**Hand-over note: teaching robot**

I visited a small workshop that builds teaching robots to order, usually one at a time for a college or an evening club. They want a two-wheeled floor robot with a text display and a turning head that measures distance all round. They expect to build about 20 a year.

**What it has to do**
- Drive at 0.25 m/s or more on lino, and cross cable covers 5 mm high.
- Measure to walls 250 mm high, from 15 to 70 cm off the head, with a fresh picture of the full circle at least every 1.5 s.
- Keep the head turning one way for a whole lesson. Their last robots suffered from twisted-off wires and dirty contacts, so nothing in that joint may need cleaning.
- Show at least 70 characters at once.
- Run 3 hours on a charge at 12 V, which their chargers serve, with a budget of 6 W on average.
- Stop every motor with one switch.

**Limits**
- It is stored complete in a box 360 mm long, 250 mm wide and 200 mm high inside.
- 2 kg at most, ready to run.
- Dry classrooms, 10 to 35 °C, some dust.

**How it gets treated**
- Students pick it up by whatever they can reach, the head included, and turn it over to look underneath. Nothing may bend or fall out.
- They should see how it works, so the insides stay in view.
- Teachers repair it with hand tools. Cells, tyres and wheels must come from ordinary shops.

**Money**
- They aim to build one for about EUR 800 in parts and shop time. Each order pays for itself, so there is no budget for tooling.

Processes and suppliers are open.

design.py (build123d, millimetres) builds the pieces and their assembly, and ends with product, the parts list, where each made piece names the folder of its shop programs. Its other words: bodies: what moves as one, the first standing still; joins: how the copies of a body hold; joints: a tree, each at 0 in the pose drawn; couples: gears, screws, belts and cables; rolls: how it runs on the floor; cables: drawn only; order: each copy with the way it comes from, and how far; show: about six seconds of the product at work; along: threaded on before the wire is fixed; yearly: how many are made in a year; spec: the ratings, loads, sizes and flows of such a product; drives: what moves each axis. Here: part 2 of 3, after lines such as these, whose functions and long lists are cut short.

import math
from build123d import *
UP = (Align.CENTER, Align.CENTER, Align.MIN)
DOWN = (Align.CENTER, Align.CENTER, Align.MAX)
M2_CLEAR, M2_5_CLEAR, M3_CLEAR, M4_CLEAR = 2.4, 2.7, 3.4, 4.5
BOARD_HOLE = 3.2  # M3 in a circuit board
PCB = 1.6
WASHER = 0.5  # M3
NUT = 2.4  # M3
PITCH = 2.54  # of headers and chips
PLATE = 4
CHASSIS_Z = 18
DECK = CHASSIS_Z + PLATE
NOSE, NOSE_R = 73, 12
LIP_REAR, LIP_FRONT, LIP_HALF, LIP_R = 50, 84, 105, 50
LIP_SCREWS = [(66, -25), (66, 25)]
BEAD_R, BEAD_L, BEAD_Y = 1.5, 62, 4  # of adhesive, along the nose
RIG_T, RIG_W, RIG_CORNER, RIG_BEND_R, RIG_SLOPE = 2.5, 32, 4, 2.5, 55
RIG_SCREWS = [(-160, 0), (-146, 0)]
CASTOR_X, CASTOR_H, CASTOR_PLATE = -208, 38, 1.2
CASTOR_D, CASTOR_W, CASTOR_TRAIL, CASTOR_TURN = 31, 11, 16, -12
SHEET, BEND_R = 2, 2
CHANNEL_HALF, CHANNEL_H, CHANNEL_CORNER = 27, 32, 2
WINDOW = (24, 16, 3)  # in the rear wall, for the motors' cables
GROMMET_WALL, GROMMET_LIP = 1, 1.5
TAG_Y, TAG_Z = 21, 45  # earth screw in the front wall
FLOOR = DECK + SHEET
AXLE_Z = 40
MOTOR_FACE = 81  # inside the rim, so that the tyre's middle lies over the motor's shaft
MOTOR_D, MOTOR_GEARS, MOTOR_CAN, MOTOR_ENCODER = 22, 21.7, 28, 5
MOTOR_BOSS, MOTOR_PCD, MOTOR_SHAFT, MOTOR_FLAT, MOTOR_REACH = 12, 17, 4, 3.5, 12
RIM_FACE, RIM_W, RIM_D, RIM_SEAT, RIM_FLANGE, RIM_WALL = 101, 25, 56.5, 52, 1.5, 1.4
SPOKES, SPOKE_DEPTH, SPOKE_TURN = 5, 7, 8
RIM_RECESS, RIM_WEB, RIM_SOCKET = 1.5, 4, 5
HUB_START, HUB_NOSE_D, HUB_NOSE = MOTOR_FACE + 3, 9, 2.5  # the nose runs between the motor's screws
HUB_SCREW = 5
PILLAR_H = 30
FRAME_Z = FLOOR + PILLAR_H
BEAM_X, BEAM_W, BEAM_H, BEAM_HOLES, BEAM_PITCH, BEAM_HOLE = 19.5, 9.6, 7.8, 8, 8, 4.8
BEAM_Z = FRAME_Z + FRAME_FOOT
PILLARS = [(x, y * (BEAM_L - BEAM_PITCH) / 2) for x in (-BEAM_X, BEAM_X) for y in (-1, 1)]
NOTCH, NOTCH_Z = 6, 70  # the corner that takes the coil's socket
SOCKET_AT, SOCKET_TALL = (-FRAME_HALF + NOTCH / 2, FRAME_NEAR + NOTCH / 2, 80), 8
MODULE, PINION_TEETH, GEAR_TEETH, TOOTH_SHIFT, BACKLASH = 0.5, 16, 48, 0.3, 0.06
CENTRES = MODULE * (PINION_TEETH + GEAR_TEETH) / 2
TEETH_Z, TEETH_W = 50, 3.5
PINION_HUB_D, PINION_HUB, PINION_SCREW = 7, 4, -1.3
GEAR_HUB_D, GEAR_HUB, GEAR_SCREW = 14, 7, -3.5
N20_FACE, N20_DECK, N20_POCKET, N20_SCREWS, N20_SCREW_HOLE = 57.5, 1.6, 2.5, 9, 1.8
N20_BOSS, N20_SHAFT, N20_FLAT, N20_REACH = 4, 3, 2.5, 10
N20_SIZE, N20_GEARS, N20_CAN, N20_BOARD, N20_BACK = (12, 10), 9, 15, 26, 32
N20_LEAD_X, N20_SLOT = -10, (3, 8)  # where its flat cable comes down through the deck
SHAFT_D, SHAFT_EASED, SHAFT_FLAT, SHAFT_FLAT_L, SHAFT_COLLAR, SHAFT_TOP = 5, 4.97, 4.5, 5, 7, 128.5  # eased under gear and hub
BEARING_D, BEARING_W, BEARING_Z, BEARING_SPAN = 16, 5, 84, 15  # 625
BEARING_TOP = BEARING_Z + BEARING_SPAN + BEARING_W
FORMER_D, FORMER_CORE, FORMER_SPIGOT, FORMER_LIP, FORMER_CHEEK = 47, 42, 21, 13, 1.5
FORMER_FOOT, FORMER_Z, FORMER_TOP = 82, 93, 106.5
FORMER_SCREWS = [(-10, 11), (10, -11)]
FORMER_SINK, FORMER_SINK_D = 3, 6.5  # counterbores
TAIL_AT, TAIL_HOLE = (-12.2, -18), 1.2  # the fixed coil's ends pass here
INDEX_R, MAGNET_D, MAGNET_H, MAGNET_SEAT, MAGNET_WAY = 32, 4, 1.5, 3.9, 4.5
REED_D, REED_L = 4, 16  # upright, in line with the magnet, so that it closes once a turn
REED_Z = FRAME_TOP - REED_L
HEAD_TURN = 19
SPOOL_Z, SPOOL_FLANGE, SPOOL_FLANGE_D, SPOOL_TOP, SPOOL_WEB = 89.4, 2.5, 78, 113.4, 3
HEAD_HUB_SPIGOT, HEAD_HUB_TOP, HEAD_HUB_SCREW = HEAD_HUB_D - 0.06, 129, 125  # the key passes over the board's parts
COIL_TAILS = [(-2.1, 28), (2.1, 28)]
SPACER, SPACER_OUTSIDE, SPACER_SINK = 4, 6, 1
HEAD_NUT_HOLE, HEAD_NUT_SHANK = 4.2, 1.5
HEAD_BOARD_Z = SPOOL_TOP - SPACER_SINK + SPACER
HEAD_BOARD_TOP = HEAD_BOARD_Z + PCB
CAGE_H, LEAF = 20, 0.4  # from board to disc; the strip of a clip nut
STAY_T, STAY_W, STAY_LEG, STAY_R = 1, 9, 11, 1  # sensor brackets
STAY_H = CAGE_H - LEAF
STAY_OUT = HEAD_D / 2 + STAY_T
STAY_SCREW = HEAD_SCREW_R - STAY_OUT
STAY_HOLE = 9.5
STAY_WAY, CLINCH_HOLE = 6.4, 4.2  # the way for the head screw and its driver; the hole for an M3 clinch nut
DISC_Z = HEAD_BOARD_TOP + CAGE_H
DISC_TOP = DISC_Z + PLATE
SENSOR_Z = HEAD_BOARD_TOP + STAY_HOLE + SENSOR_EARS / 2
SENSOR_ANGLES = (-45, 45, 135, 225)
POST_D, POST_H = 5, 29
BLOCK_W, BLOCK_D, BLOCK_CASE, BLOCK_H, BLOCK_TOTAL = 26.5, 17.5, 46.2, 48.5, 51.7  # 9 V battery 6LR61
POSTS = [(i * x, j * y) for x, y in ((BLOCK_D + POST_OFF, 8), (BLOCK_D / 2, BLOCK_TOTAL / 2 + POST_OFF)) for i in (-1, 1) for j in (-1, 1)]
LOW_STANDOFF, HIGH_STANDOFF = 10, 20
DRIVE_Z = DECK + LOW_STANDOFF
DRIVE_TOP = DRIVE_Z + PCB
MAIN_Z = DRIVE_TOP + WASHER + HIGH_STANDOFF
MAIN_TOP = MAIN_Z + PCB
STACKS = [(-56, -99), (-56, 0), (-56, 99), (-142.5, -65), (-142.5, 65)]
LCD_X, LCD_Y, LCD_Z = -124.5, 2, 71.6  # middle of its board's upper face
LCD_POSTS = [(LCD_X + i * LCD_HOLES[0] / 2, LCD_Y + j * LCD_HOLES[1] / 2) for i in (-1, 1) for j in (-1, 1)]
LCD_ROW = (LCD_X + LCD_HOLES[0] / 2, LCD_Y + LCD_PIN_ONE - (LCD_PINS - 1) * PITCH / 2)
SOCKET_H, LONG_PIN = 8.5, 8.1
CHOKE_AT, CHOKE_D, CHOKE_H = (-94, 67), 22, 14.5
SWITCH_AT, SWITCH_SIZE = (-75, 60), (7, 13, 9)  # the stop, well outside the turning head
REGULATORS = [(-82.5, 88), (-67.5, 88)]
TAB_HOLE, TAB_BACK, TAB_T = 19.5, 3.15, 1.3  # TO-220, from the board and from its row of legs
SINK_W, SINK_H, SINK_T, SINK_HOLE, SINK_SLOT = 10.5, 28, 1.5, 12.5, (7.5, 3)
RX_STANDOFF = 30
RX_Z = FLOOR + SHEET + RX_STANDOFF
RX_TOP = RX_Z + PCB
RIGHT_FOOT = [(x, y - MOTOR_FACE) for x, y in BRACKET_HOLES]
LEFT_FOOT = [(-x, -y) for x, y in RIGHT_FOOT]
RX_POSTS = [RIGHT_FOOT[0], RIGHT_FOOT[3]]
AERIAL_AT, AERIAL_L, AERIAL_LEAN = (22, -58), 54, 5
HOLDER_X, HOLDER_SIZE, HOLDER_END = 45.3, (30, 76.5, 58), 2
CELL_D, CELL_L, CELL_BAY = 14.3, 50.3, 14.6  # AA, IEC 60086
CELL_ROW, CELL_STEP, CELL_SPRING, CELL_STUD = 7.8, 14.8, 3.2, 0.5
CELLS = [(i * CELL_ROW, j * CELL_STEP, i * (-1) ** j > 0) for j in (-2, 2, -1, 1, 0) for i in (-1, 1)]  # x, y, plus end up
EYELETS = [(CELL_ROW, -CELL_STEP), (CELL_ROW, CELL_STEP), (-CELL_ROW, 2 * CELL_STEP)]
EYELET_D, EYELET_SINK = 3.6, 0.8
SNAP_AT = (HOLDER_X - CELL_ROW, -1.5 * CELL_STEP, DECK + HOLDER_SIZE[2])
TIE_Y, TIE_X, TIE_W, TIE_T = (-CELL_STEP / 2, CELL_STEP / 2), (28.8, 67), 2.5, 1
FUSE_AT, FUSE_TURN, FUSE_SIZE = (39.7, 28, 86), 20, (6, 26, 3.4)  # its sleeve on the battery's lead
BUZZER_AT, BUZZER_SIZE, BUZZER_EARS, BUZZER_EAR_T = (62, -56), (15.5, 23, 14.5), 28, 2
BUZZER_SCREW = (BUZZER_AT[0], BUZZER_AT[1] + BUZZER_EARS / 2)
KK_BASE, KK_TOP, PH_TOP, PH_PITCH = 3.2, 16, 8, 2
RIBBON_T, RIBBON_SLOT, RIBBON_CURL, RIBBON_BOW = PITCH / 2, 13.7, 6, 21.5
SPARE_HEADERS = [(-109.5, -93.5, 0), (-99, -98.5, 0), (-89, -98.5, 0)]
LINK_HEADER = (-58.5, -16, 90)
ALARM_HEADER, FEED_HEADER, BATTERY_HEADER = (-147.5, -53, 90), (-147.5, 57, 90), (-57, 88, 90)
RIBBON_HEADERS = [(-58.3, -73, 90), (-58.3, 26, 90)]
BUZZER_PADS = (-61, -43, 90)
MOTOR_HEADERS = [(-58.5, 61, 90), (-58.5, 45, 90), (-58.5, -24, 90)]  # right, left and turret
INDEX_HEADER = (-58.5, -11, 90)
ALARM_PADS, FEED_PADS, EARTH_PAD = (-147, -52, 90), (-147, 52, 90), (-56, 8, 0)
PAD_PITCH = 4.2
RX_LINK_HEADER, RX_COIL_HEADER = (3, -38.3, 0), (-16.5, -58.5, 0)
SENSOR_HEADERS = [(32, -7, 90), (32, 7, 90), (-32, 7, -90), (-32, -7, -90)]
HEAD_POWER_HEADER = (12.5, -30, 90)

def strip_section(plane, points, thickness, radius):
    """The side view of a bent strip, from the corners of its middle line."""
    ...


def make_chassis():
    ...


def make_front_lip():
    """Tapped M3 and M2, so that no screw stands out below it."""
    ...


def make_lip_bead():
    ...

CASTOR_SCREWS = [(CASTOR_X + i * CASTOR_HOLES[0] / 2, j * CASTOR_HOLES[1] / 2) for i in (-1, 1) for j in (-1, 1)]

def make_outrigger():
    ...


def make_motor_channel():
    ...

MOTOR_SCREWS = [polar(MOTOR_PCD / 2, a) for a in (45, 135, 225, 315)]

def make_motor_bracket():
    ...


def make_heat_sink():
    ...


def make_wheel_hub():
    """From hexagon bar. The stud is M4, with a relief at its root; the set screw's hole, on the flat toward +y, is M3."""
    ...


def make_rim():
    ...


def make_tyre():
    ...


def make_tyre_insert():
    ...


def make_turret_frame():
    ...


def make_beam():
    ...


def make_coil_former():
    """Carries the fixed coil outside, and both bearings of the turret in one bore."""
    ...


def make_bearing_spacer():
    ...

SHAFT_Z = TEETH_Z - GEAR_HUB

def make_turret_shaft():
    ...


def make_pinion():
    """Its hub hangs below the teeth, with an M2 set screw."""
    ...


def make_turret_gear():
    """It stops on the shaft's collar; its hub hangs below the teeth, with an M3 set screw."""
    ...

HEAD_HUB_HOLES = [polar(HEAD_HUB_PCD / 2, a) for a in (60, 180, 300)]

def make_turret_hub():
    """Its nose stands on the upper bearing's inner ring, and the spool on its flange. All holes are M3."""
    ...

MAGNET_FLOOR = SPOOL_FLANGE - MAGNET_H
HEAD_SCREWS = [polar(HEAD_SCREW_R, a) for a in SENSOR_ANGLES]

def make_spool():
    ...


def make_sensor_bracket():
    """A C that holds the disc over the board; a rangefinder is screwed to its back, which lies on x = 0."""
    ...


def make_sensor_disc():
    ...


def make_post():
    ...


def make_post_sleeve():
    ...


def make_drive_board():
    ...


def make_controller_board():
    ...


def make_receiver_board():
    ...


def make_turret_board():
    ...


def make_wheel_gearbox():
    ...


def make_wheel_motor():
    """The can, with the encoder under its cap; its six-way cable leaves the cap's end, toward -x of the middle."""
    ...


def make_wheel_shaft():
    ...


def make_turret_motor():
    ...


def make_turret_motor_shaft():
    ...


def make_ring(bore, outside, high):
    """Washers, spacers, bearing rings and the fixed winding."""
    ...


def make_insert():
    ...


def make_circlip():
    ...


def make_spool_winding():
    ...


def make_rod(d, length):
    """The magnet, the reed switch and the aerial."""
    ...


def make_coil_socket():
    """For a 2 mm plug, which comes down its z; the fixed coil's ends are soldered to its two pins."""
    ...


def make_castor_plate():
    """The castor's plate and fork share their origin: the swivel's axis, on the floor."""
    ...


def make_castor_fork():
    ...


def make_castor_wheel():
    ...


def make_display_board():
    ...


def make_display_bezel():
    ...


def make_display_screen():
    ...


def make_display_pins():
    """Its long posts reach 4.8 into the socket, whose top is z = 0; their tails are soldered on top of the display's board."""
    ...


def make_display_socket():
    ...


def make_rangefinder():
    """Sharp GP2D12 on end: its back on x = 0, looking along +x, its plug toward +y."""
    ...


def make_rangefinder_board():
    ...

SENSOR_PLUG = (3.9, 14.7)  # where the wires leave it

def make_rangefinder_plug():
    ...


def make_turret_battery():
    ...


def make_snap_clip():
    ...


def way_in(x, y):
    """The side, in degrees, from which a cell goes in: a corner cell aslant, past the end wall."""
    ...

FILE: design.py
def make_battery_holder():
    """Ten AA cells stand in two rows, each between a spring and a stud."""
    wide, long, high = HOLDER_SIZE
    with BuildPart() as holder:
        with BuildSketch(Plane.XY, Plane.XY.offset(high - HOLDER_END)):
            RectangleRounded(wide, long, 5)
        extrude(amount=HOLDER_END)
        with BuildSketch(Plane.XY.offset(HOLDER_END)):  # the web, and the end walls that wrap the corner cells
            RectangleRounded(wide + 2, long, 8.5)
            Rectangle(24.5, long, mode=Mode.INTERSECT)
            with GridLocations(wide + 0.8, 0, 2, 1):
                Rectangle(wide, 4 * CELL_STEP, mode=Mode.SUBTRACT)
            with Locations(*[(x, y) for x, y, _ in CELLS[:4]]):
                Circle(CELL_BAY / 2, mode=Mode.SUBTRACT)
        extrude(amount=high - 2 * HOLDER_END)
        with BuildSketch(Plane.XZ):
            with GridLocations(wide, 0, 2, 1):
                with Locations((0, high / 2)):
                    RectangleRounded(wide - 11, 17, 2)
                with Locations((0, high - HOLDER_END - 2.5)):
                    Rectangle(wide - 12, 5)
        extrude(amount=long, both=True, mode=Mode.SUBTRACT)
        with BuildSketch(Plane.XZ.offset(long / 2), Plane.XZ.offset(-long / 2)):  # two slots at the foot of each end wall
            with Locations((-CELL_ROW, 5), (CELL_ROW, 5)):
                SlotOverall(5, 2)
        extrude(amount=3, both=True, mode=Mode.SUBTRACT)
        with Locations((0, -long / 2, HOLDER_END), (0, long / 2, HOLDER_END)):
            Box(0.3, 0.4, high - 2 * HOLDER_END, align=UP, mode=Mode.SUBTRACT)  # the mould's seam
        with BuildSketch(Plane.XY.offset(6), Plane.XY.offset(high - 22)):  # ribs that the cells snap behind
            Rectangle(2 * CELL_ROW + 7, 4 * CELL_STEP)
            with Locations(*[Location((x, y), way_in(x, y)) for x, y, _ in CELLS]):
                Circle(CELL_BAY / 2, mode=Mode.SUBTRACT)
                Rectangle(CELL_D, CELL_D - 1.1, align=(Align.MIN, Align.CENTER), mode=Mode.SUBTRACT)
        extrude(amount=16)
        with Locations(*[Location((x, y, high - HOLDER_END), (180, 0, 0)) if plus_up else Location((x, y, HOLDER_END)) for x, y, plus_up in CELLS]):
            Cylinder(3.6, 2 * CELL_STUD, align=UP)  # cupped studs, which the plus ends click into
            with Locations((0, 0, CELL_STUD)):
                Cylinder(2.6, CELL_STUD, align=UP, mode=Mode.SUBTRACT)
        with Locations(*[(0, y, HOLDER_END) for y in TIE_Y]):
            Box(2, TIE_W + 1, TIE_T + 0.6, align=UP, mode=Mode.SUBTRACT)
        with Locations(*[(x, y, high) for x, y in EYELETS]):
            CounterBoreHole(EYELET_D / 2, 4, EYELET_SINK, HOLDER_END)
            with Locations((0, -6)):
                Box(6, 1.2, 1.6, mode=Mode.SUBTRACT)
        with Locations(*[(x, y, high) for x, y in ((2, -21), (2, -17.5), (-1.5, -3), (-1.5, 12), (-1.5, 26))]):
            Hole(1, 1.2)
        with Locations((SNAP_AT[0] - HOLDER_X, SNAP_AT[1], high)):
            with GridLocations(0, 12.7, 1, 2):
                Cylinder(2.9, BLOCK_H - BLOCK_CASE, align=UP)  # snap terminals
    return holder.part


def make_holder_spring():
    with BuildPart() as spring:
        with Locations((0, 0, -CELL_SPRING)):
            Cone(4.5, 2.5, CELL_SPRING + 0.2, align=UP)
            Cone(3.9, 1.9, CELL_SPRING + 0.2, align=UP, mode=Mode.SUBTRACT)
    return spring.part


def make_holder_eyelet():
    with BuildPart() as eyelet:
        Cylinder(2.75, EYELET_SINK - 0.1, align=UP)
        Cylinder(EYELET_D / 2, HOLDER_END - EYELET_SINK, align=DOWN)
        Hole(1.4)
    return eyelet.part


def make_cell():
    with BuildPart() as cell:
        Cylinder(CELL_D / 2, CELL_L - 1.2, align=UP)
        chamfer(cell.edges(), 0.4)
        Cylinder(2.55, CELL_L, align=UP)
    return cell.part


def make_cable_tie():
    """Drawn shut round the holder's foot, the chassis and the front lip; z = 0 is the floor."""
    rear, front, t = *TIE_X, TIE_T / 2
    top, under, lowest = DECK + HOLDER_END + t, CHASSIS_Z - t, CHASSIS_Z - PLATE - t
    loop = [(rear, under), (rear, top), (HOLDER_X + HOLDER_SIZE[0] / 2 + 0.5, top), (front, DECK + t + 0.4), (front, lowest), (LIP_REAR - 0.5, lowest), (rear + 5, under)]
    with BuildPart() as tie:
        with BuildSketch(Plane.XZ):
            with BuildLine():
                Polyline(*loop, close=True)
            middle = make_face(mode=Mode.PRIVATE)
            add(offset(middle, t, mode=Mode.PRIVATE))
            add(offset(middle, -t, kind=Kind.INTERSECTION, mode=Mode.PRIVATE), mode=Mode.SUBTRACT)
        extrude(amount=TIE_W / 2, both=True)
        with Locations((rear + 1, 0, CHASSIS_Z)):
            Box(5, 4.7, 3.6, align=DOWN)
    return tie.part


def make_lead_fuse():
    """A strap fuse in the red core, shrunk into one sleeve with the black core; the lead runs along y."""
    wide, long, thick = FUSE_SIZE
    with BuildPart() as fuse:
        with BuildSketch(Plane.XZ):
            SlotOverall(wide, thick)
        extrude(amount=-long)
        chamfer(fuse.edges().group_by(Axis.Y)[0] + fuse.edges().group_by(Axis.Y)[-1], 0.8)
    return fuse.part


def make_buzzer():
    wide, long, high = BUZZER_SIZE
    with BuildPart() as buzzer:
        with BuildSketch():
            RectangleRounded(wide, long, 1.8)
        extrude(amount=high)
        fillet(buzzer.faces().sort_by(Axis.Z)[-1].edges(), 1.2)
        with BuildSketch():
            SlotOverall(BUZZER_EARS + 5, wide - 0.5, rotation=90)
            with GridLocations(0, BUZZER_EARS + 5, 1, 2):
                SlotOverall(7.4, M2_CLEAR, rotation=90, mode=Mode.SUBTRACT)
        extrude(amount=BUZZER_EAR_T)
        with BuildSketch(Plane.YZ.offset(-3.8), Plane.YZ.offset(2.8)):  # ribs on the ears
            Polygon((-long / 2 - 3.5, 1), (long / 2 + 3.5, 1), (long / 2, 5), (-long / 2, 5), align=None)
        extrude(amount=1)
        with Locations((0, 0, high)):
            Box(wide - 4, long - 6, 0.8, mode=Mode.SUBTRACT)
            with GridLocations(2.1, 0, 5, 1):
                Box(1.1, 12, 4, mode=Mode.SUBTRACT)  # sound slots
    return buzzer.part


def make_choke():
    with BuildPart() as choke:
        Cylinder(CHOKE_D / 2, CHOKE_H, align=UP)
        fillet(choke.edges(), 1)
        Hole(2.25)
    return choke.part


def make_stop_switch():
    """Toggle switch, upright on the board; its lever tips along y."""
    high = SWITCH_SIZE[2]
    with BuildPart() as switch:
        Box(*SWITCH_SIZE, align=UP)
        with Locations((0, 0, high)):
            Cylinder(3, 9, align=UP)  # bush
        with Locations(Location((0, 0, high + 8), (12, 0, 0))):
            Cone(1.2, 1.5, 11, align=UP)  # lever
    return switch.part


def make_regulator(legs):
    """TO-220, upright, its face toward -y."""
    with BuildPart() as chip:
        with Locations((0, TAB_BACK, TAB_HOLE - 13)):
            Box(10, 4.5, 9.2, align=(Align.CENTER, Align.MAX, Align.MIN))
            Box(10, TAB_T, 15.8, align=(Align.CENTER, Align.MAX, Align.MIN))
        with GridLocations(PITCH if legs == 3 else 1.7, 0, legs, 1):
            Box(0.9, 0.5, TAB_HOLE - 13, align=UP)
        with Locations(Location((0, TAB_BACK, TAB_HOLE), (90, 0, 0))):
            Hole(1.8)
    return chip.part


def make_header(ways):
    """Friction-lock header, 2.54 mm."""
    with BuildPart() as header:
        Box(ways * PITCH + 0.3, 5.8, KK_BASE, align=UP)
        with BuildSketch(Plane.XZ.offset(2)):
            with Locations((0, 6.3)):
                RectangleRounded((ways - 1) * PITCH + 0.4, 10.8, 0.8)
        extrude(amount=0.9)
        with GridLocations(PITCH, 0, ways, 1):
            Box(1, 5.8, 0.8, align=UP, mode=Mode.SUBTRACT)
            with Locations((0, 0, 1)):
                Cylinder(0.4, 9.7, align=UP)
    return header.part


def make_plug(ways):
    wide = ways * PITCH + 0.6
    with BuildPart() as plug:
        with Locations((0, 0.4, KK_BASE)):
            Box(wide, 4.8, KK_TOP - KK_BASE, align=UP)
        with Locations((0, -2.4, KK_BASE)):
            with GridLocations(wide - 0.8, 0, 2, 1):
                Box(0.8, 1, 8, align=UP)  # keying ribs
        with GridLocations(PITCH, 0, ways, 1):
            Hole(0.4, 11)
            with Locations((0, 0.2, KK_TOP)):
                Box(1.9, 3.4, 4, align=DOWN, mode=Mode.SUBTRACT)
    return plug.part


def make_small_header(ways):
    """Shrouded header, 2 mm."""
    with BuildPart() as header:
        Box(ways * PH_PITCH + 1.9, 4.5, 6, align=UP)
        with Locations((0, 0, 1.5)):
            Box(ways * PH_PITCH + 0.8, 3.4, 6, align=UP, mode=Mode.SUBTRACT)
            with GridLocations(PH_PITCH, 0, ways, 1):
                Cylinder(0.3, 3.5, align=UP)
    return header.part


def make_small_plug(ways):
    with BuildPart() as plug:
        with Locations((0, 0, 1.5)):
            Box(ways * PH_PITCH + 0.7, 3.3, PH_TOP - 1.5, align=UP)
        with Locations((0, 0, PH_TOP)):
            Box(ways * PH_PITCH + 1.8, 4.4, 1.2, align=DOWN)
        with GridLocations(PH_PITCH, 0, ways, 1):
            Hole(0.3, 5.2)
            with Locations((0, 0, PH_TOP)):
                Box(1.5, 2, 2.2, align=DOWN, mode=Mode.SUBTRACT)
    return plug.part


def make_ribbon_header():
    with BuildPart() as header:
        Box(20.3, 8.9, 9, align=UP)
        with Locations((0, 0, 2.5)):
            Box(17.7, 6.5, 7, align=UP, mode=Mode.SUBTRACT)
            with Locations((0, -4)):
                Box(4.2, 2, 7, align=UP, mode=Mode.SUBTRACT)  # keyway
            with GridLocations(PITCH, PITCH, 5, 2):
                Cylinder(0.35, 6, align=UP)
        with Locations((0, 0, 3)):
            with GridLocations(20.3, 0, 2, 1):
                Box(1, 3.5, 3.5, align=UP, mode=Mode.SUBTRACT)
    return header.part


def make_ribbon_plug():
    with BuildPart() as plug:
        with Locations((0, 0, 2.5)):
            Box(17.3, 6.1, RIBBON_SLOT, align=UP)
            with Locations((0, -3.3)):
                Box(3.8, 1, 6, align=UP)  # key
        with GridLocations(PITCH, PITCH, 5, 2):
            Hole(0.35, 8.8)
        with Locations((0, 0, RIBBON_SLOT)):
            Box(10 * RIBBON_T, 7, RIBBON_T, mode=Mode.SUBTRACT)  # the ribbon leaves under the strain relief
        with Locations((0, 0, 9.5)):
            with GridLocations(17.3, 0, 2, 1):
                Box(1, 2.8, 7, align=UP, mode=Mode.SUBTRACT)
    return plug.part


def make_grommet():
    """Lines the channel's window; z = 0 is the middle of the sheet."""
    with BuildPart() as grommet:
        with BuildSketch():
            RectangleRounded(*WINDOW)
        extrude(amount=SHEET / 2, both=True)
        with BuildSketch(Plane.XY.offset(SHEET / 2), Plane.XY.offset(-SHEET / 2 - GROMMET_WALL)):
            offset(RectangleRounded(*WINDOW), GROMMET_LIP)
        extrude(amount=GROMMET_WALL)
        with BuildSketch():
            RectangleRounded(WINDOW[0] - 2 * GROMMET_WALL, WINDOW[1] - 2 * GROMMET_WALL, WINDOW[2] - GROMMET_WALL)
        extrude(amount=SHEET + GROMMET_WALL, both=True, mode=Mode.SUBTRACT)
    return grommet.part


def make_solder_tag():
    with BuildPart() as tag:
        with BuildSketch():
            Circle(3.25)
            SlotCenterPoint((0, 4), (0, 8), 3)
            Circle(BOARD_HOLE / 2, mode=Mode.SUBTRACT)
            with Locations((0, 8)):
                Circle(0.75, mode=Mode.SUBTRACT)
        extrude(amount=WASHER)
    return tag.part


# ---------------------------------------------------------------- fasteners

COARSE = {1.6: 0.35, 2: 0.4, 2.5: 0.45, 3: 0.5, 4: 0.7}
FLATS = {2: 4, 3: 5.5, 4: 7}


def make_pan_screw(d, length):
    """ISO 7045."""
    wide, high = {1.6: (3.2, 1.3), 2: (4, 1.6), 2.5: (5, 2.1), 3: (5.6, 2.4), 4: (8, 3.1)}[d]
    with BuildPart() as screw:
        Cylinder(wide / 2, high, align=UP)
        fillet(screw.edges().group_by(Axis.Z)[-1], high / 2)
        Cylinder(d / 2, length, align=DOWN)
        with Locations((0, 0, high), Location((0, 0, high), (0, 0, 90))):
            Box(d, d / 5, high, mode=Mode.SUBTRACT)
    return screw.part


def make_cheese_screw(d, length):
    """ISO 1207."""
    wide, high = {3: (5.5, 2), 4: (7, 2.6)}[d]
    with BuildPart() as screw:
        Cylinder(wide / 2, high, align=UP)
        fillet(screw.edges().group_by(Axis.Z)[-1], 0.3)
        Cylinder(d / 2, length, align=DOWN)
        with Locations((0, 0, high)):
            Box(wide, d / 4, high, mode=Mode.SUBTRACT)
    return screw.part


def make_washer_screw(length):
    """M3 cheese head with a captive washer, whose underside is z = 0."""
    with BuildPart() as screw:
        with Locations((0, 0, WASHER)):
            add(make_cheese_screw(3, length))
        Cylinder(3, WASHER, align=UP)
    return screw.part


def make_sunk_screw(d, length, wide, slotted):
    """DIN 963 or ISO 10642."""
    with BuildPart() as screw:
        Cone(d / 2, wide / 2, (wide - d) / 2, align=DOWN)
        Cylinder(d / 2, length, align=DOWN)
        with BuildSketch():
            Rectangle(wide, 1) if slotted else RegularPolygon(1, 6, major_radius=False)
        extrude(amount=-1, mode=Mode.SUBTRACT)
    return screw.part


def make_set_screw(d, length):
    """ISO 4026."""
    with BuildPart() as screw:
        Cylinder(d / 2, length, align=DOWN)
        chamfer(screw.edges().group_by(Axis.Z)[0], 0.12 * d)
        with BuildSketch():
            RegularPolygon(d / 4, 6, major_radius=False)
        extrude(amount=-0.4 * length, mode=Mode.SUBTRACT)
    return screw.part


def make_nut(d, high, collar=0.0):
    """ISO 4032, a female standoff, or with a collar the locknut ISO 10511."""
    with BuildPart() as nut:
        Cylinder(0.59 * FLATS[d], high, align=UP)
        chamfer(nut.edges().filter_by(GeomType.CIRCLE), 0.08 * FLATS[d])
        with BuildSketch():
            RegularPolygon(FLATS[d] / 2, 6, major_radius=False)
        extrude(amount=high, mode=Mode.INTERSECT)
        if collar:
            Cylinder(0.47 * FLATS[d], high + collar, align=UP)
            fillet(nut.edges().group_by(Axis.Z)[-1], 0.5)
        Hole(d / 2)
    return nut.part


def make_press_nut():
    """M3 hexagon, with a knurled shank that goes down into the work."""
    with BuildPart() as nut:
        add(make_nut(3, NUT))
        Cylinder(HEAD_NUT_HOLE / 2, HEAD_NUT_SHANK, align=DOWN)
        Hole(1.5)
    return nut.part


def make_clinch_nut():
    with BuildPart() as nut:
        Cylinder(3.15, 1.5, align=UP)
        Cylinder(CLINCH_HOLE / 2, 0.9, align=DOWN)
        Hole(1.5)
    return nut.part


CLIP_COLLAR = 1.6


def make_clip_nut():
    """A spring U over the edge of a bracket's upper leg, whose top is z = 0; its fold is toward +y, and its lower leaf has an M3 collar."""
    upper, lower, fold = LEAF / 2, -STAY_T - LEAF / 2, STAY_W / 2 + LEAF
    side = strip_section(Plane.YZ, [(-STAY_W / 2, upper), (fold, upper), (fold, lower), (-STAY_W / 2, lower)], LEAF, LEAF / 2)
    with BuildPart() as clip:
        extrude(side, amount=3.8, both=True)
        with Locations((0, 0, -STAY_T - LEAF)):
            Cylinder(2.1, CLIP_COLLAR, align=DOWN)
        with Locations((0, 0, LEAF)):
            CounterBoreHole(1.5, M3_CLEAR / 2, LEAF)
    return clip.part


def make_standoff(high, stud):
    """M3, male below and female above."""
    with BuildPart() as standoff:
        with BuildSketch():
            RegularPolygon(FLATS[3] / 2, 6, major_radius=False)
        extrude(amount=high)
        Cylinder(1.5, stud, align=DOWN)
        with Locations((0, 0, high)):
            Hole(1.5, 7)
    return standoff.part


# ---------------------------------------------------------------- places

FLIP = Rot(180, 0, 0)
HEAD = Rot(0, 0, HEAD_TURN)
CASTOR = Pos(CASTOR_X, 0, 0) * Rot(0, 0, CASTOR_TURN)
CASTOR_AXLE = CASTOR * Location((-CASTOR_TRAIL, 0, CASTOR_D / 2), (90, 0, 0))
AXLES = [Location((0, 0, AXLE_Z), (90, 0, 0)), Location((0, 0, AXLE_Z), (-90, 0, 0))]  # right, left
MOTORS = [axle * Pos(0, 0, MOTOR_FACE) for axle in AXLES]
WHEELS = [axle * Rot(0, 0, SPOKE_TURN) for axle in AXLES]
SHAFTS = [wheel * Rot(0, 0, 90) for wheel in WHEELS]  # x toward the flat
N20 = Pos(0, CENTRES, N20_FACE) * FLIP
GAP_TURN = (HEAD_TURN + 180 / GEAR_TEETH - 90) % (360 / GEAR_TEETH)  # of the gear's gap that the pinion stands in
PINION_TURN = 90 - GAP_TURN * GEAR_TEETH / PINION_TEETH
PINION = Location((0, CENTRES, TEETH_Z), (0, 0, PINION_TURN))
GEAR = HEAD * Pos(0, 0, TEETH_Z)
STAYS = [HEAD * Rot(0, 0, a) * Pos(STAY_OUT, 0, HEAD_BOARD_TOP) for a in SENSOR_ANGLES]
SENSORS = [stay * Location((0, 0, SENSOR_Z - HEAD_BOARD_TOP), (180 * (k % 2), 0, 0)) for k, stay in enumerate(STAYS)]  # plugs face each other
CLIPS = [stay * Location((STAY_SCREW, 0, STAY_H), (0, 0, 180 * (1 - k % 2))) for k, stay in enumerate(STAYS)]  # folds away from the plugs
BLOCKS = [HEAD * Location((i * BLOCK_D / 2, BLOCK_TOTAL / 2, DISC_TOP + BLOCK_W / 2), (90, 0, 0)) for i in (-1, 1)]
TABS = [Location((x, y + TAB_BACK, MAIN_TOP + TAB_HOLE), (90, 0, 0)) for x, y in REGULATORS]
EARTH = Location((CHANNEL_HALF - SHEET, TAG_Y, TAG_Z), (0, -90, 0)) * Rot(0, 0, 180)  # z into the channel
COIL_SOCKET = Plane(Vector(SOCKET_AT) + (NOTCH / 2, 0, 0), x_dir=(0, -1, 0), z_dir=(-1, 0, 0)).location
FUSE = Location(FUSE_AT, (0, 0, FUSE_TURN))
DISPLAY = Pos(LCD_X, LCD_Y, LCD_Z)
HOLDER = Pos(HOLDER_X, 0, DECK)
BERTHS = [HOLDER * (Pos(x, y, HOLDER_END + CELL_SPRING) if up else Pos(x, y, HOLDER_SIZE[2] - HOLDER_END - CELL_SPRING) * FLIP) for x, y, up in CELLS]


def on(spot, z):
    return Location((spot[0], spot[1], z), (0, 0, spot[2] if len(spot) > 2 else 0))


def each(spots, z, turn=Location()):
    return [on(spot, z) * turn for spot in spots]


def radial(z, r):
    """A set screw on +x with its top face at r."""
    return Location((r, 0, z), (0, 90, 0))


TWO_WAY = each([ALARM_HEADER, FEED_HEADER, BATTERY_HEADER], MAIN_TOP) + [on(RX_COIL_HEADER, RX_TOP), HEAD * on(HEAD_POWER_HEADER, HEAD_BOARD_TOP)]
THREE_WAY = [on(LINK_HEADER, MAIN_TOP), on(RX_LINK_HEADER, RX_TOP)] + [HEAD * p for p in each(SENSOR_HEADERS, HEAD_BOARD_TOP)]
SIX_WAY = each(MOTOR_HEADERS, DRIVE_TOP)
TEN_WAY = each(RIBBON_HEADERS, DRIVE_TOP) + each(RIBBON_HEADERS, MAIN_TOP)

if __name__ == "__main__":
    washer3, washer4, nut3, nut4 = make_ring(3.2, 7, WASHER), make_ring(4.3, 9, 0.8), make_nut(3, NUT), make_nut(4, 3.2)
    pan3x6, pan3x8, pan4x12 = make_pan_screw(3, 6), make_pan_screw(3, 8), make_pan_screw(4, 12)
    cheese3x6 = make_cheese_screw(3, 6)
    copies = lambda piece, places: [place * piece for place in places]
    assembly = Compound(children=[
        Pos(0, 0, CHASSIS_Z) * make_chassis(),  # Chassis-1
        Pos(0, 0, CHASSIS_Z - PLATE) * make_front_lip(),  # Front lip-1
        *copies(make_cheese_screw(3, 8), each(LIP_SCREWS, DECK)),  # Lip screw
        Pos(NOSE + BEAD_R, BEAD_Y, CHASSIS_Z) * make_lip_bead(),  # Lip bead-1
        Pos(0, 0, DECK) * make_outrigger(),  # Outrigger-1
        *copies(pan4x12, each(RIG_SCREWS, CHASSIS_Z, FLIP)),  # Outrigger screw
        *copies(nut4, each(RIG_SCREWS, DECK + RIG_T)),  # Outrigger nut
        Pos(CASTOR_X, 0, 0) * make_castor_plate(),  # Castor plate-1
        CASTOR * make_castor_fork(),  # Castor fork-1
        CASTOR_AXLE * make_castor_wheel(),  # Castor wheel-1
        *copies(make_sunk_screw(4, 8, 7.5, True), each(CASTOR_SCREWS, CASTOR_H + RIG_T - 0.05, Rot(0, 0, 20))),  # Castor screw
        *copies(nut4, each(CASTOR_SCREWS, CASTOR_H - CASTOR_PLATE, FLIP)),  # Castor nut

        Pos(0, 0, DECK) * make_motor_channel(),  # Motor channel-1
        Plane.YZ.offset(SHEET / 2 - CHANNEL_HALF) * Pos(0, AXLE_Z) * make_grommet(),  # Grommet-1
        *copies(make_motor_bracket(), [Rot(0, 0, a) * Pos(0, -MOTOR_FACE, FLOOR) for a in (0, 180)]),  # Motor bracket
        *copies(make_pan_screw(3, 14), each(RX_POSTS + RIGHT_FOOT[1:3] + LEFT_FOOT, CHASSIS_Z, FLIP)),  # Bracket screw
        *copies(make_nut(3, NUT, 1.6), each(RIGHT_FOOT[1:3] + LEFT_FOOT, FLOOR + SHEET)),  # Bracket nut
        *copies(make_wheel_gearbox(), MOTORS),  # Wheel gearbox
        *copies(make_wheel_motor(), MOTORS),  # Wheel motor
        *copies(make_pan_screw(2.5, 5), [m * p for m in MOTORS for p in each(MOTOR_SCREWS, SHEET)]),  # Motor screw
        EARTH * make_solder_tag(),  # Earth tag-1
        EARTH * Pos(0, 0, -SHEET) * FLIP * cheese3x6,  # Earth screw-1
        EARTH * Pos(0, 0, WASHER) * nut3,  # Earth nut-1

        *copies(make_wheel_shaft(), [s * Pos(0, 0, MOTOR_FACE) for s in SHAFTS]),  # Wheel shaft
        *copies(make_wheel_hub(), [w * Pos(0, 0, HUB_START) for w in WHEELS]),  # Wheel hub
        *copies(make_set_screw(3, 4), [s * radial(HUB_START + HUB_SCREW, MOTOR_FLAT - MOTOR_SHAFT / 2 + 4) for s in SHAFTS]),  # Hub set screw
        *copies(make_rim(), [w * Pos(0, 0, RIM_FACE) for w in WHEELS]),  # Rim
        *copies(make_tyre(), [w * Pos(0, 0, RIM_FACE - RIM_W / 2) for w in WHEELS]),  # Tyre
        *copies(make_tyre_insert(), [w * Pos(0, 0, RIM_FACE - RIM_W / 2) for w in WHEELS]),  # Tyre insert
        *copies(washer4, [w * Pos(0, 0, RIM_FACE - RIM_RECESS) for w in WHEELS]),  # Wheel washer
        *copies(nut4, [w * Pos(0, 0, RIM_FACE - RIM_RECESS + 0.8) for w in WHEELS]),  # Wheel nut
        *copies(make_nut(4, 3.2, 1.8), [w * Location((0, 0, RIM_FACE - RIM_RECESS + 4), (0, 0, 25)) for w in WHEELS]),  # Wheel locknut

        *copies(make_nut(4, PILLAR_H), each(PILLARS, FLOOR, Rot(0, 0, 30))),  # Pillar
        *copies(pan4x12, each(PILLARS, CHASSIS_Z, FLIP)),  # Pillar screw
        Pos(0, 0, FRAME_Z) * make_turret_frame(),  # Turret frame-1
        *copies(make_beam(), each([(-BEAM_X, 0), (BEAM_X, 0)], BEAM_Z)),  # Beam
        *copies(washer4, each(PILLARS, BEAM_Z + BEAM_H)),  # Beam washer
        *copies(make_cheese_screw(4, 16), each(PILLARS, BEAM_Z + BEAM_H + 0.8, Rot(0, 0, -50))),  # Beam screw
        *copies(make_insert(), each(FORMER_SCREWS, FORMER_Z)),  # Frame insert
        COIL_SOCKET * make_coil_socket(),  # Coil socket-1
        COIL_SOCKET * make_small_plug(2),  # Coil plug-1
        Pos(0, INDEX_R, REED_Z) * make_rod(REED_D, REED_L),  # Reed switch-1
        N20 * make_turret_motor(),  # Turret motor-1
        *copies(make_pan_screw(1.6, 3), [N20 * Pos(i * N20_SCREWS / 2, 0, N20_DECK) for i in (-1, 1)]),  # Turret motor screw
        N20 * Rot(0, 0, -PINION_TURN) * make_turret_motor_shaft(),  # Turret motor shaft-1
        PINION * make_pinion(),  # Pinion-1
        PINION * radial(PINION_SCREW, N20_FLAT - N20_SHAFT / 2 + 2.5) * make_set_screw(2, 2.5),  # Pinion set screw-1
        Pos(0, 0, FORMER_FOOT) * make_coil_former(),  # Coil former-1
        Pos(0, 0, FORMER_Z + FORMER_CHEEK) * make_ring(FORMER_CORE, FORMER_D - 0.4, FORMER_TOP - FORMER_Z - 2 * FORMER_CHEEK),  # Fixed winding-1
        *copies(make_pan_screw(3, 16), each(FORMER_SCREWS, FORMER_TOP - FORMER_SINK)),  # Former screw
        *copies(make_ring(8.6, BEARING_D, BEARING_W), [Pos(0, 0, BEARING_Z + k * BEARING_SPAN) for k in (0, 1)]),  # Bearing outer ring
        *copies(make_ring(SHAFT_D, 8.5, BEARING_W), [Pos(0, 0, BEARING_Z + k * BEARING_SPAN) for k in (0, 1)]),  # Bearing inner ring
        Pos(0, 0, BEARING_Z + BEARING_W) * make_bearing_spacer(),  # Bearing spacer-1
        Pos(0, 0, BEARING_TOP) * make_circlip(),  # Circlip-1
        HEAD * Pos(0, 0, SHAFT_Z) * make_turret_shaft(),  # Turret shaft-1
        GEAR * make_turret_gear(),  # Turret gear-1
        GEAR * radial(GEAR_SCREW, SHAFT_FLAT - SHAFT_D / 2 + 5) * make_set_screw(3, 5),  # Gear set screw-1

        HEAD * Pos(0, 0, BEARING_TOP) * make_turret_hub(),  # Turret hub-1
        HEAD * radial(HEAD_HUB_SCREW, SHAFT_FLAT - SHAFT_D / 2 + 4) * make_set_screw(3, 4),  # Turret set screw-1
        HEAD * Pos(0, 0, SPOOL_Z) * make_spool(),  # Spool-1
        Pos(0, 0, SPOOL_Z + SPOOL_FLANGE) * make_spool_winding(),  # Spool winding-1
        HEAD * Pos(0, INDEX_R, SPOOL_Z + MAGNET_FLOOR) * make_rod(MAGNET_D, MAGNET_H),  # Index magnet-1

        *copies(make_sunk_screw(3, 6, 6.72, False), [HEAD * p for p in each(HEAD_HUB_HOLES, SPOOL_TOP - 0.04)]),  # Spool screw
        *copies(make_ring(3.2, SPACER_OUTSIDE, SPACER), [HEAD * p for p in each(HEAD_SCREWS, SPOOL_TOP - SPACER_SINK)]),  # Head spacer
        HEAD * Pos(0, 0, HEAD_BOARD_Z) * make_turret_board(),  # Turret board-1
        *copies(make_sensor_bracket(), STAYS),  # Sensor bracket
        *copies(make_washer_screw(12), [HEAD * p for p in each(HEAD_SCREWS, HEAD_BOARD_TOP + STAY_T)]),  # Head screw
        *copies(make_press_nut(), [HEAD * p for p in each(HEAD_SCREWS, SPOOL_TOP - SPOOL_WEB, FLIP)]),  # Head nut
        HEAD * Pos(0, 0, DISC_Z) * make_sensor_disc(),  # Sensor disc-1
        *copies(washer3, [HEAD * p for p in each(HEAD_SCREWS, DISC_TOP)]),  # Disc washer
        *copies(pan3x8, [HEAD * p for p in each(HEAD_SCREWS, DISC_TOP + WASHER)]),  # Disc screw
        *copies(make_clip_nut(), CLIPS),  # Disc nut
        *copies(make_rangefinder(), SENSORS),  # Rangefinder
        *copies(make_rangefinder_board(), SENSORS),  # Rangefinder board
        *copies(make_rangefinder_plug(), SENSORS),  # Rangefinder plug
        *copies(make_cheese_screw(3, 4), [s * radial(STAY_HOLE, 1.5) for s in STAYS]),  # Sensor screw
        *copies(make_clinch_nut(), [s * radial(STAY_HOLE, -STAY_T) * FLIP for s in STAYS]),  # Sensor nut
        *copies(make_post(), [HEAD * p for p in each(POSTS, DISC_TOP)]),  # Post
        *copies(make_post_sleeve(), [HEAD * p for p in each(POSTS, DISC_TOP)]),  # Post sleeve
        *copies(washer3, [HEAD * p for p in each(POSTS, DISC_TOP + POST_H)]),  # Post washer
        *copies(make_cheese_screw(3, 35), [HEAD * p for p in each(POSTS, DISC_TOP + POST_H + WASHER)]),  # Post screw
        *copies(make_turret_battery(), BLOCKS),  # Turret battery
        *copies(make_snap_clip(), [b * Pos(0, 0, BLOCK_CASE) for b in BLOCKS] + [Pos(*SNAP_AT)]),  # Snap clip

        *copies(make_nut(3, RX_STANDOFF), each(RX_POSTS, FLOOR + SHEET)),  # Receiver standoff
        Pos(0, 0, RX_Z) * make_receiver_board(),  # Receiver board-1
        *copies(cheese3x6, each(RX_POSTS, RX_TOP, Rot(0, 0, 30))),  # Receiver screw
        Location((*AERIAL_AT, RX_TOP), (0, -AERIAL_LEAN, 0)) * make_rod(1.4, AERIAL_L),  # Aerial-1

        *copies(make_standoff(LOW_STANDOFF, 8), each(STACKS, DECK)),  # Low standoff
        *copies(nut3, each(STACKS, CHASSIS_Z, FLIP)),  # Stack nut
        Pos(0, 0, DRIVE_Z) * make_drive_board(),  # Drive board-1
        *copies(washer3, each(STACKS, DRIVE_TOP) + each(STACKS, MAIN_TOP)),  # Stack washer
        *copies(make_standoff(HIGH_STANDOFF, 6), each(STACKS, DRIVE_TOP + WASHER)),  # High standoff
        Pos(0, 0, MAIN_Z) * make_controller_board(),  # Controller board-1
        *copies(pan3x6, each(STACKS, MAIN_TOP + WASHER)),  # Stack screw
        on(CHOKE_AT, MAIN_TOP) * make_choke(),  # Choke-1
        on(SWITCH_AT, MAIN_TOP) * make_stop_switch(),  # Stop switch-1
        on(REGULATORS[0], MAIN_TOP) * make_regulator(5),  # Step-down regulator-1
        on(REGULATORS[1], MAIN_TOP) * make_regulator(3),  # Linear regulator-1
        *copies(make_heat_sink(), [t * Pos(0, 0, -SINK_T) for t in TABS]),  # Heat sink
        *copies(pan3x6, [t * Pos(0, 0, TAB_T) for t in TABS]),  # Heat sink screw
        *copies(nut3, [t * Pos(0, 0, -SINK_T) * FLIP for t in TABS]),  # Heat sink nut
        DISPLAY * make_display_board(),  # Display board-1
        DISPLAY * make_display_bezel(),  # Display bezel-1
        DISPLAY * make_display_screen(),  # Display screen-1
        on(LCD_ROW, MAIN_TOP + SOCKET_H) * make_display_pins(),  # Display pins-1
        on(LCD_ROW, MAIN_TOP) * make_display_socket(),  # Display socket-1
        *copies(make_cheese_screw(3, 20), each(LCD_POSTS, LCD_Z)),  # Display screw
        *copies(nut3, each(LCD_POSTS, LCD_Z - PCB, FLIP) + each(LCD_POSTS, MAIN_TOP) + each(LCD_POSTS, MAIN_Z, FLIP)),  # Display nut

        *copies(make_header(2), TWO_WAY),  # Two-way header
        *copies(make_plug(2), TWO_WAY),  # Two-way plug
        *copies(make_header(3), THREE_WAY + each(SPARE_HEADERS, MAIN_TOP)),  # Three-way header
        *copies(make_plug(3), THREE_WAY),  # Three-way plug
        *copies(make_small_header(6), SIX_WAY),  # Motor header
        *copies(make_small_plug(6), SIX_WAY),  # Motor plug
        on(INDEX_HEADER, DRIVE_TOP) * make_small_header(2),  # Small header-1
        on(INDEX_HEADER, DRIVE_TOP) * make_small_plug(2),  # Small plug-1
        *copies(make_ribbon_header(), TEN_WAY),  # Ribbon header
        *copies(make_ribbon_plug(), TEN_WAY),  # Ribbon plug

        HOLDER * make_battery_holder(),  # Battery holder-1
        *copies(make_holder_eyelet(), [HOLDER * p for p in each(EYELETS, HOLDER_SIZE[2] - EYELET_SINK)]),  # Holder eyelet
        *copies(make_holder_spring(), BERTHS),  # Holder spring
        *copies(make_cell(), BERTHS),  # Cell
        *copies(make_cable_tie(), [Pos(0, y, 0) for y in TIE_Y]),  # Cable tie
        FUSE * make_lead_fuse(),  # Lead fuse-1
        on(BUZZER_AT, DECK) * make_buzzer(),  # Buzzer-1
        on(BUZZER_SCREW, DECK + BUZZER_EAR_T) * make_pan_screw(2, 10),  # Buzzer screw-1
    ])


# ---------------------------------------------------------------- cables

X, Y, Z = Vector(1, 0, 0), Vector(0, 1, 0), Vector(0, 0, 1)
RED, BLACK, GREEN, BLUE, GREY, ENAMEL = "#c8281e plastic", "black plastic", "#148c50 plastic", "#1c2c50 plastic", "#a4a49c plastic", "copper"
PLUG_WIRE, SMALL_WIRE = KK_TOP - 3.5, PH_TOP - 2  # where wires end in their plugs


def wires(d, finishes, path, body="body", place=Location(), mirror=(1, 1)):
    """Wires side by side. Each stop of the path: their middle, their way, and the step from one wire to the next."""
    def placed(v, shift=True):
        v = Vector(v)
        there = (place * Pos(v.X * mirror[0], v.Y * mirror[1], v.Z)).position
        return [round(c, 3) for c in (there if shift else (there - place.position).normalized())]

    middle = (len(finishes) - 1) / 2
    return [{"d": d, "finish": finish, "through": [[body, placed(Vector(at) + Vector(step) * (k - middle)), placed(way, False)] for at, way, step in path]}
            for k, finish in enumerate(finishes)]


def ribbon(header):
    """Ten ways, the first marked red: from the back of the upper plug, over it, and round the board's edge into the lower one."""
    drop, slot = MAIN_TOP - DRIVE_TOP, Vector(header[0], header[1], MAIN_TOP + RIBBON_SLOT)
    with BuildLine(Plane.XZ) as line:
        lead = Line((0, 0), (-3, 0))
        curl = JernArc(lead @ 1, lead % 1, RIBBON_CURL, -180)
        bow = JernArc(curl @ 1, curl % 1, RIBBON_BOW, -90)
        back = JernArc(bow @ 1, bow % 1, drop + 2 * RIBBON_CURL - RIBBON_BOW, -90)
        Line(back @ 1, (0, -drop))
    path = line.wire()
    return wires(1.2, [RED] + 9 * [GREY], [(slot + path @ (k / 12), path % (k / 12), Y * RIBBON_T) for k in range(13)])


def rear_pair(header, pads, finish, *bow):
    """From a plug on the controller, round its rear edge, into the drive board."""
    (x, y, _), (u, v, _) = header, pads
    return wires(1.2, [finish, finish], [
        ((x, y, MAIN_TOP + PLUG_WIRE), Z, Y * PITCH), ((x, y, MAIN_TOP + KK_TOP), Z, Y * PITCH), *[(at, way, Y * 2.4) for at, way in bow],
        ((u, v, DRIVE_TOP), -Z, Y * PAD_PITCH)])


def motor_ribbon(header, lane, side):
    x, y, _ = header
    window, cap = side * WINDOW[0] / 4, side * (MOTOR_FACE - MOTOR_GEARS - MOTOR_CAN - MOTOR_ENCODER)
    return wires(1, 6 * [GREY], [
        ((x, y, DRIVE_TOP + SMALL_WIRE), Z, Y * PH_PITCH), ((x, y, DRIVE_TOP + PH_TOP), Z, Y * PH_PITCH), ((x + 7, y, 47.5), X, Y * 1.2),
        ((lane, y - 1, 37), -Z, (0.5, 0.9, 0)), ((lane, y - 15, DECK + 0.8), -Y, X), ((lane, window + 23, DECK + 0.8), -Y, X),
        ((lane + 1, window + 7, 32), (0.3, -0.7, 0.7), (0.7, 0.4, -0.6)), ((-CHANNEL_HALF, window, AXLE_Z), X, Z * -1.1),
        ((-14, 2 * window, AXLE_Z), (1, side, 0), Z * -1.1), ((-MOTOR_D / 2, cap, AXLE_Z), Y * side, Z * -PH_PITCH)])


def turret_ribbon(header):
    """From the encoder's board down through the frame's deck, past the gear, and out at the top of the channel's window."""
    x, y, _ = header
    return wires(1, 6 * [GREY], [
        ((-N20_SIZE[0] / 2, CENTRES, N20_FACE + N20_BOARD + 0.5), -X, Y * 1.1), ((N20_LEAD_X, CENTRES, 79), -Z, Y * 1.1), ((N20_LEAD_X, CENTRES, FRAME_Z), -Z, Y * 1.1),
        ((-15, 10, 47), (-0.7, -1, -0.3), (-0.9, 0.65, 0)), ((-CHANNEL_HALF, 0, 45.5), -X, Y * 1.1), ((-42, -12, 47), (-1, -1.3, 0), (-0.85, 0.7, 0)),
        ((x + 7, y, 47.5), -X, Y * 1.2), ((x, y, DRIVE_TOP + PH_TOP), -Z, Y * PH_PITCH), ((x, y, DRIVE_TOP + SMALL_WIRE), -Z, Y * PH_PITCH)])


def sensor_loop(mirror):
    x, y, _ = SENSOR_HEADERS[0]
    return wires(1, [GREEN, BLACK, RED][::mirror[0] * mirror[1]], [  # signal, ground and 5 V; every other rangefinder stands on its head
        ((SENSORS[0] * Pos(*SENSOR_PLUG)).position.rotate(Axis.Z, -HEAD_TURN), (1, 1, 0), Z * 2), ((50.5, -13.5, 142), (0.2, 0.6, -1), (0.3, 0.9, 0.8)),
        ((44, y, DISC_Z - 1.5), -X, Y * 1.3), ((x + 4, y, DISC_Z - 0.9), -X, Y * 2.2), ((x - 1, y, HEAD_BOARD_TOP + PLUG_WIRE + 1), -Z, Y * PITCH)], "turret", HEAD, mirror)


CLIP_Y, CLIP_Z = BLOCK_TOTAL / 2 - (BLOCK_CASE + BLOCK_TOTAL) / 2, DISC_TOP + BLOCK_W + 1  # where the leads leave the turret's snap clips
POWER_X, POWER_Y, _ = HEAD_POWER_HEADER
FUSE_WAY, FUSE_STEP = Y.rotate(Axis.Z, FUSE_TURN), X.rotate(Axis.Z, FUSE_TURN) * 1.4

# Rails: 12 V from ten NiMH cells, 1.2 A running and 2.5 A at most, through the resettable fuse in the pack's own lead (holds 1.5 A, trips at 3 A)
#   and the 6 A switch on the controller board; the switch is the stop, and cuts all motors. A diode trips the fuse if the snap clip is put on backward.
#   The cells stay in the holder, and are charged through the lead's plug, and so through the fuse.
#   5 V, 0.3 A from the LM2576 for controller, display and buzzer; 9 V, 30 mA from the L7809 for the receiver, over the three-wire loom.
#   12 V, 2.25 A at most down the grey pair to the drive board, whose L7805 gives 5 V, 0.1 A for its logic and the three encoders.
#   On the turret, 18 V, 70 mA from two 9 V blocks, and from these 5 V, 0.2 A by an LM2576 for its controller and the four rangefinders.
# Wheel motors (0.45 A): a DRV8870 each (3.6 A peak), which chops at 1 A, the peak torque; over a six-way flat cable that also carries the encoder's supply and two channels.
# Turret motor (0.2 A stalled): a third DRV8870, which chops at 0.1 A, a third of what strips the gearbox; over a like cable, with its encoder.
# Reed switch, which zeroes that encoder: an input of the controller, over a pair and the near ribbon.
# Rangefinders: four analogue inputs of the turret's controller, which keys the spool's coil at 67.8 and 74.1 kHz, 4800 baud; the fixed coil feeds the XR2211 over the black pair.
# Buzzer: a BC337, over the red and black pair. The blue pair carries the two wheels' stall alarms to the controller, which then switches that wheel's driver off. The channel is earthed to the drive board.
CABLES = [
    *[wire for header in RIBBON_HEADERS for wire in ribbon(header)],
    *rear_pair(ALARM_HEADER, ALARM_PADS, BLUE, ((-154, -53, 78.5), -X), ((-160.5, -53, 70), -Z), ((-156, -53, 52), (0.4, 0, -1))),
    *rear_pair(FEED_HEADER, FEED_PADS, GREY, ((-155, 56, 78), -X), ((-171, 53, 67), (-0.5, 0, -1)), ((-174, 52, 52), (0.3, 0, -1)), ((-156, 52, 42), (1, 0, -0.2))),
    *motor_ribbon(MOTOR_HEADERS[0], -42, -1), *motor_ribbon(MOTOR_HEADERS[1], -35.5, 1), *turret_ribbon(MOTOR_HEADERS[2]),
    *wires(1.3, [RED, BLACK, GREEN], [  # receiver to controller
        ((*LINK_HEADER[:2], MAIN_TOP + PLUG_WIRE), Z, Y * PITCH), ((*LINK_HEADER[:2], MAIN_TOP + KK_TOP + 4), Z, Y * PITCH), ((-57.5, -22, 82.5), (0.2, -1, 0), (0.9, 0.3, 1)),
        ((-51, -30, 71), (0.6, -0.3, -1), (1.2, 0.6, 0.4)), ((-33, -36, 61.5), X, Y * 1.4), ((-13, -36, 67.5), (1, 0, 0.7), (0.6, 0.9, -0.8)),
        ((-2.5, -37.5, 79), X, (1.6, 0.6, -0.7)), ((*RX_LINK_HEADER[:2], RX_TOP + KK_TOP), -Z, X * PITCH), ((*RX_LINK_HEADER[:2], RX_TOP + PLUG_WIRE), -Z, X * PITCH)]),
    *wires(1.5, [BLACK, BLACK], [  # receiver to the coil's socket
        ((*RX_COIL_HEADER[:2], RX_TOP + PLUG_WIRE), Z, X * PITCH), ((*RX_COIL_HEADER[:2], RX_TOP + KK_TOP), Z, X * PITCH), ((-26, -57, 81), -X, Y * 1.6),
        ((-42, -54, 80.5), (-1, 0.3, 0), Y * 1.6), ((-49, -45, 78), (0, 1, -0.3), X * 1.6), ((-38, -26, 69), (1, 1, 0), (1.1, -1.1, 0)),
        *[((COIL_SOCKET * Pos(0, 0, z)).position, X, Y * -PH_PITCH) for z in (PH_TOP + 1, SMALL_WIRE)]]),
    *wires(0.4, [ENAMEL, ENAMEL], [((*TAIL_AT, SOCKET_AT[2] + SOCKET_TALL / 2), Z, X * 0.45), ((*TAIL_AT, FORMER_Z + FORMER_CHEEK), Z, X * 0.45)]),
    *wires(0.7, [ENAMEL, ENAMEL], [((0, COIL_TAILS[0][1], z), Z, X * PAD_PITCH) for z in (SPOOL_TOP - SPOOL_WEB, HEAD_BOARD_Z)], "turret", HEAD),
    *wires(0.9, [BLACK, BLACK], [  # reed switch
        ((0, INDEX_R, REED_Z), -Z, Y), ((0, INDEX_R, REED_Z - 2), -Z, Y), ((-10, 36, 65), (-1, 0.3, 0), Y), ((-28, 32, 64), (-0.6, -1, -0.1), (-0.85, 0.5, 0)),
        ((-34, 5, 57), (-0.5, -1, -0.4), (-0.9, 0.45, 0)),
        ((-53.5, INDEX_HEADER[1], 46.5), (-1, 0, -0.2), Y * PH_PITCH), ((*INDEX_HEADER[:2], DRIVE_TOP + SMALL_WIRE + 1), -Z, Y * PH_PITCH)]),
    *wires(1.2, [GREEN], [  # earth, between the two motors
        ((CHANNEL_HALF - SHEET - WASHER, TAG_Y - 8, TAG_Z), (-1, -0.3, 0), X), ((10, 0, 35), -X, X), ((-30, 0, 35), -X, X), ((-49, 6, 41), (-1, 0.4, 0), X),
        ((*EARTH_PAD[:2], DRIVE_TOP), -Z, X)]),
    *wires(1.3, [RED, BLACK], [  # buzzer
        ((*BUZZER_PADS[:2], MAIN_TOP), Z, Y * PAD_PITCH), ((-59.5, -39, 70), (0.1, 0.3, 1), Y * 1.5), ((-53, -33, 78), (1, 0.5, 0), Y * 1.5), ((-44, -32, 60), (0.2, -0.1, -1), Y * 1.5),
        ((-42, -46, 32), (0, -1, -0.8), X * 1.4), ((-28, -64, 27.3), X, Y * 1.4), ((26, -65, 27.3), X, Y * 1.4), ((43, -63.5, 29), X, Y * 1.4),
        ((BUZZER_AT[0] - BUZZER_SIZE[0] / 2, -62, 27), X, Y * 1.4)]),
    *wires(1.4, [BLACK, RED], [  # battery, as far as the fuse
        ((SNAP_AT[0], SNAP_AT[1] + BLOCK_W / 2 + 1, SNAP_AT[2] + 2.75), Y, X * 1.4), ((42, 12, 85), (0.1, 1, 0.1), X * 1.4), (FUSE_AT, FUSE_WAY, FUSE_STEP)]),
    *wires(1.4, [BLACK, RED], [  # and on from it: red ends on the plug's first way
        ((FUSE * Pos(0, FUSE_SIZE[1])).position, FUSE_WAY, FUSE_STEP), ((16, 62, 82), (-1, 0.1, -0.3), Y * 1.4), ((-22, 65, 74), (-1, 0.4, 0), Z * 2), ((-51, 86, 78), (-1, 0.5, 0), Y * -2),
        ((*BATTERY_HEADER[:2], MAIN_TOP + KK_TOP), -Z, Y * -PITCH), ((*BATTERY_HEADER[:2], MAIN_TOP + PLUG_WIRE), -Z, Y * -PITCH)]),
    *[wire for mirror in ((1, 1), (1, -1), (-1, -1), (-1, 1)) for wire in sensor_loop(mirror)],
    *wires(1.4, [RED], [  # the turret's batteries: plus, minus, and the link between them
        ((-BLOCK_D / 2 - 0.7, CLIP_Y, CLIP_Z), (-0.3, 0, 1), X), ((-17, -26, 176), (-1, -0.7, 0), X), ((-20, -32, 168), (0.4, -0.5, -1), X), ((1, -40, 155), (1, -0.1, -0.3), X),
        ((16, -41, 149.5), (1, 0, -0.6), X), ((20.5, -37.5, 140), (-0.1, 0.5, -1), X), ((15.5, -32, 136.5), (-0.8, 1, -0.2), X), ((POWER_X, POWER_Y + PITCH / 2, 132), -Z, X)], "turret", HEAD),
    *wires(1.4, [BLUE], [
        ((BLOCK_D / 2 - 0.7, CLIP_Y, CLIP_Z), (-0.4, 0, 1), X), ((-2, -27, 178.5), (-1, -0.8, 0), X), ((-7, -37.5, 171), (0.2, -0.5, -1), X), ((4, -42.5, 155), (1, 0, -0.9), X),
        ((17, -40, 141.5), (0.5, 0.3, -1), X), ((15.5, -35.5, 136.7), (-0.6, 1, -0.2), X), ((POWER_X, POWER_Y - PITCH / 2, 132), -Z, X)], "turret", HEAD),
    *wires(1.4, [BLACK], [
        ((-BLOCK_D / 2 + 0.7, CLIP_Y, CLIP_Z), Z, X), ((0, CLIP_Y + 2, 177), X, X), ((BLOCK_D / 2 + 0.7, CLIP_Y, CLIP_Z), -Z, X)], "turret", HEAD),
]


# ---------------------------------------------------------------- the product


def made(folder, material, finish, **more):
    return {"folder": folder, "material": material, "finish": finish, **more}


def bought(name, material, finish, grams, *threads, **more):
    return {"bought": name, "material": material, "finish": finish, "grams": grams, **({"threads": list(threads)} if threads else {}), **more}


def thread(male, d, start, end, x=0, y=0):
    return {"male": male, "d": d, "pitch": COARSE[d], "from": [x, y, start], "to": [x, y, end]}


def standard(name, finish="zinc steel"):
    return {"bought": name, "finish": finish}


def cheese_screw(d, length, nylon=False):
    material, finish, density = ("nylon", "#d8d4c4 plastic", 1.14) if nylon else ("steel", "zinc steel", 7.85)
    grams = round(density * d * d * (0.62 * length + 1.5 * d) / 1000, 2)
    return bought(f"cheese head screw ISO 1207 M{d} x {length}, {material}", material, finish, grams, thread(True, d, 0, -length))


def named(name, *numbers):
    """Copies of a piece: one number is a count, two are the first and the last."""
    first, last = numbers if len(numbers) == 2 else (1, *(numbers or (1,)))
    return [f"{name}-{k}" for k in range(first, last + 1)]


def put(copies, way=Z, travel=40, **more):
    return {"put": [copies] if isinstance(copies, str) else copies, "from": [round(c, 4) for c in Vector(way)], "travel": travel, **more}


def led(copy, *moves):
    return {"put": [copy], "path": [[round(c, 3) for c in Vector(move)] for move in moves]}


def in_place(copies, how):
    return {"put": copies, "in_place": how}


def group(name, first, *steps):
    return {"group": name, "steps": [{"put": [first] if isinstance(first, str) else first}, *steps]}


def hinge(name, on, at, axis, **more):
    return {"name": name, "type": "hinge", "on": on, "moves": name, "at": list(at), "axis": [round(c, 5) for c in axis], **more}


WHEEL_MOTOR = "planetary gear motor 22 mm, 12 V, 84:1, 90 rpm, 0.2 Nm, 0.45 A, with two-channel encoder"
TURRET_MOTOR = "micro metal gear motor N20, 12 V, 60 rpm, 0.045 Nm, with two-channel encoder"
WHEEL_UNIT = "model-car wheel 80 x 27 for the 12 mm hexagon, sold with its tyre glued on over foam"
CASTOR_UNIT = "swivel castor 31 x 11 with plate, 15 kg"
DISPLAY_UNIT = "character LCD module 20 x 4, 5 V, 2 mA"
SENSOR_UNIT = "infrared rangefinder Sharp GP2D12, 5 V, 33 mA, with its plug"
HOLDER_UNIT = "battery holder 10 x AA with snap terminals, 12 V"
CREAM, MATT_BLACK = "#e4d8b0 plastic", "#161616 plastic"
COPPER_CLAD = "#b9703c"
SENSOR_OUT = [X.rotate(Axis.Z, HEAD_TURN + a) for a in SENSOR_ANGLES]
HEAD_X = X.rotate(Axis.Z, HEAD_TURN)
HEAD_Y = Y.rotate(Axis.Z, HEAD_TURN)
SIDES = [(1, "right", -Y), (2, "left", Y)]
SOLDERED = {
    "Drive board-1": named("Motor header", 3) + ["Small header-1"] + named("Ribbon header", 2),
    "Controller board-1": named("Two-way header", 3) + ["Three-way header-1"] + named("Three-way header", 7, 9) + named("Ribbon header", 3, 4)
    + ["Choke-1", "Stop switch-1", "Step-down regulator-1", "Linear regulator-1", "Display socket-1"],
    "Receiver board-1": ["Two-way header-4", "Three-way header-2", "Aerial-1"],
    "Turret board-1": ["Two-way header-5"] + named("Three-way header", 3, 6),
}
PLUGS = {"Two-way": 5, "Three-way": 6, "Motor": 3, "Small": 1, "Ribbon": 4}
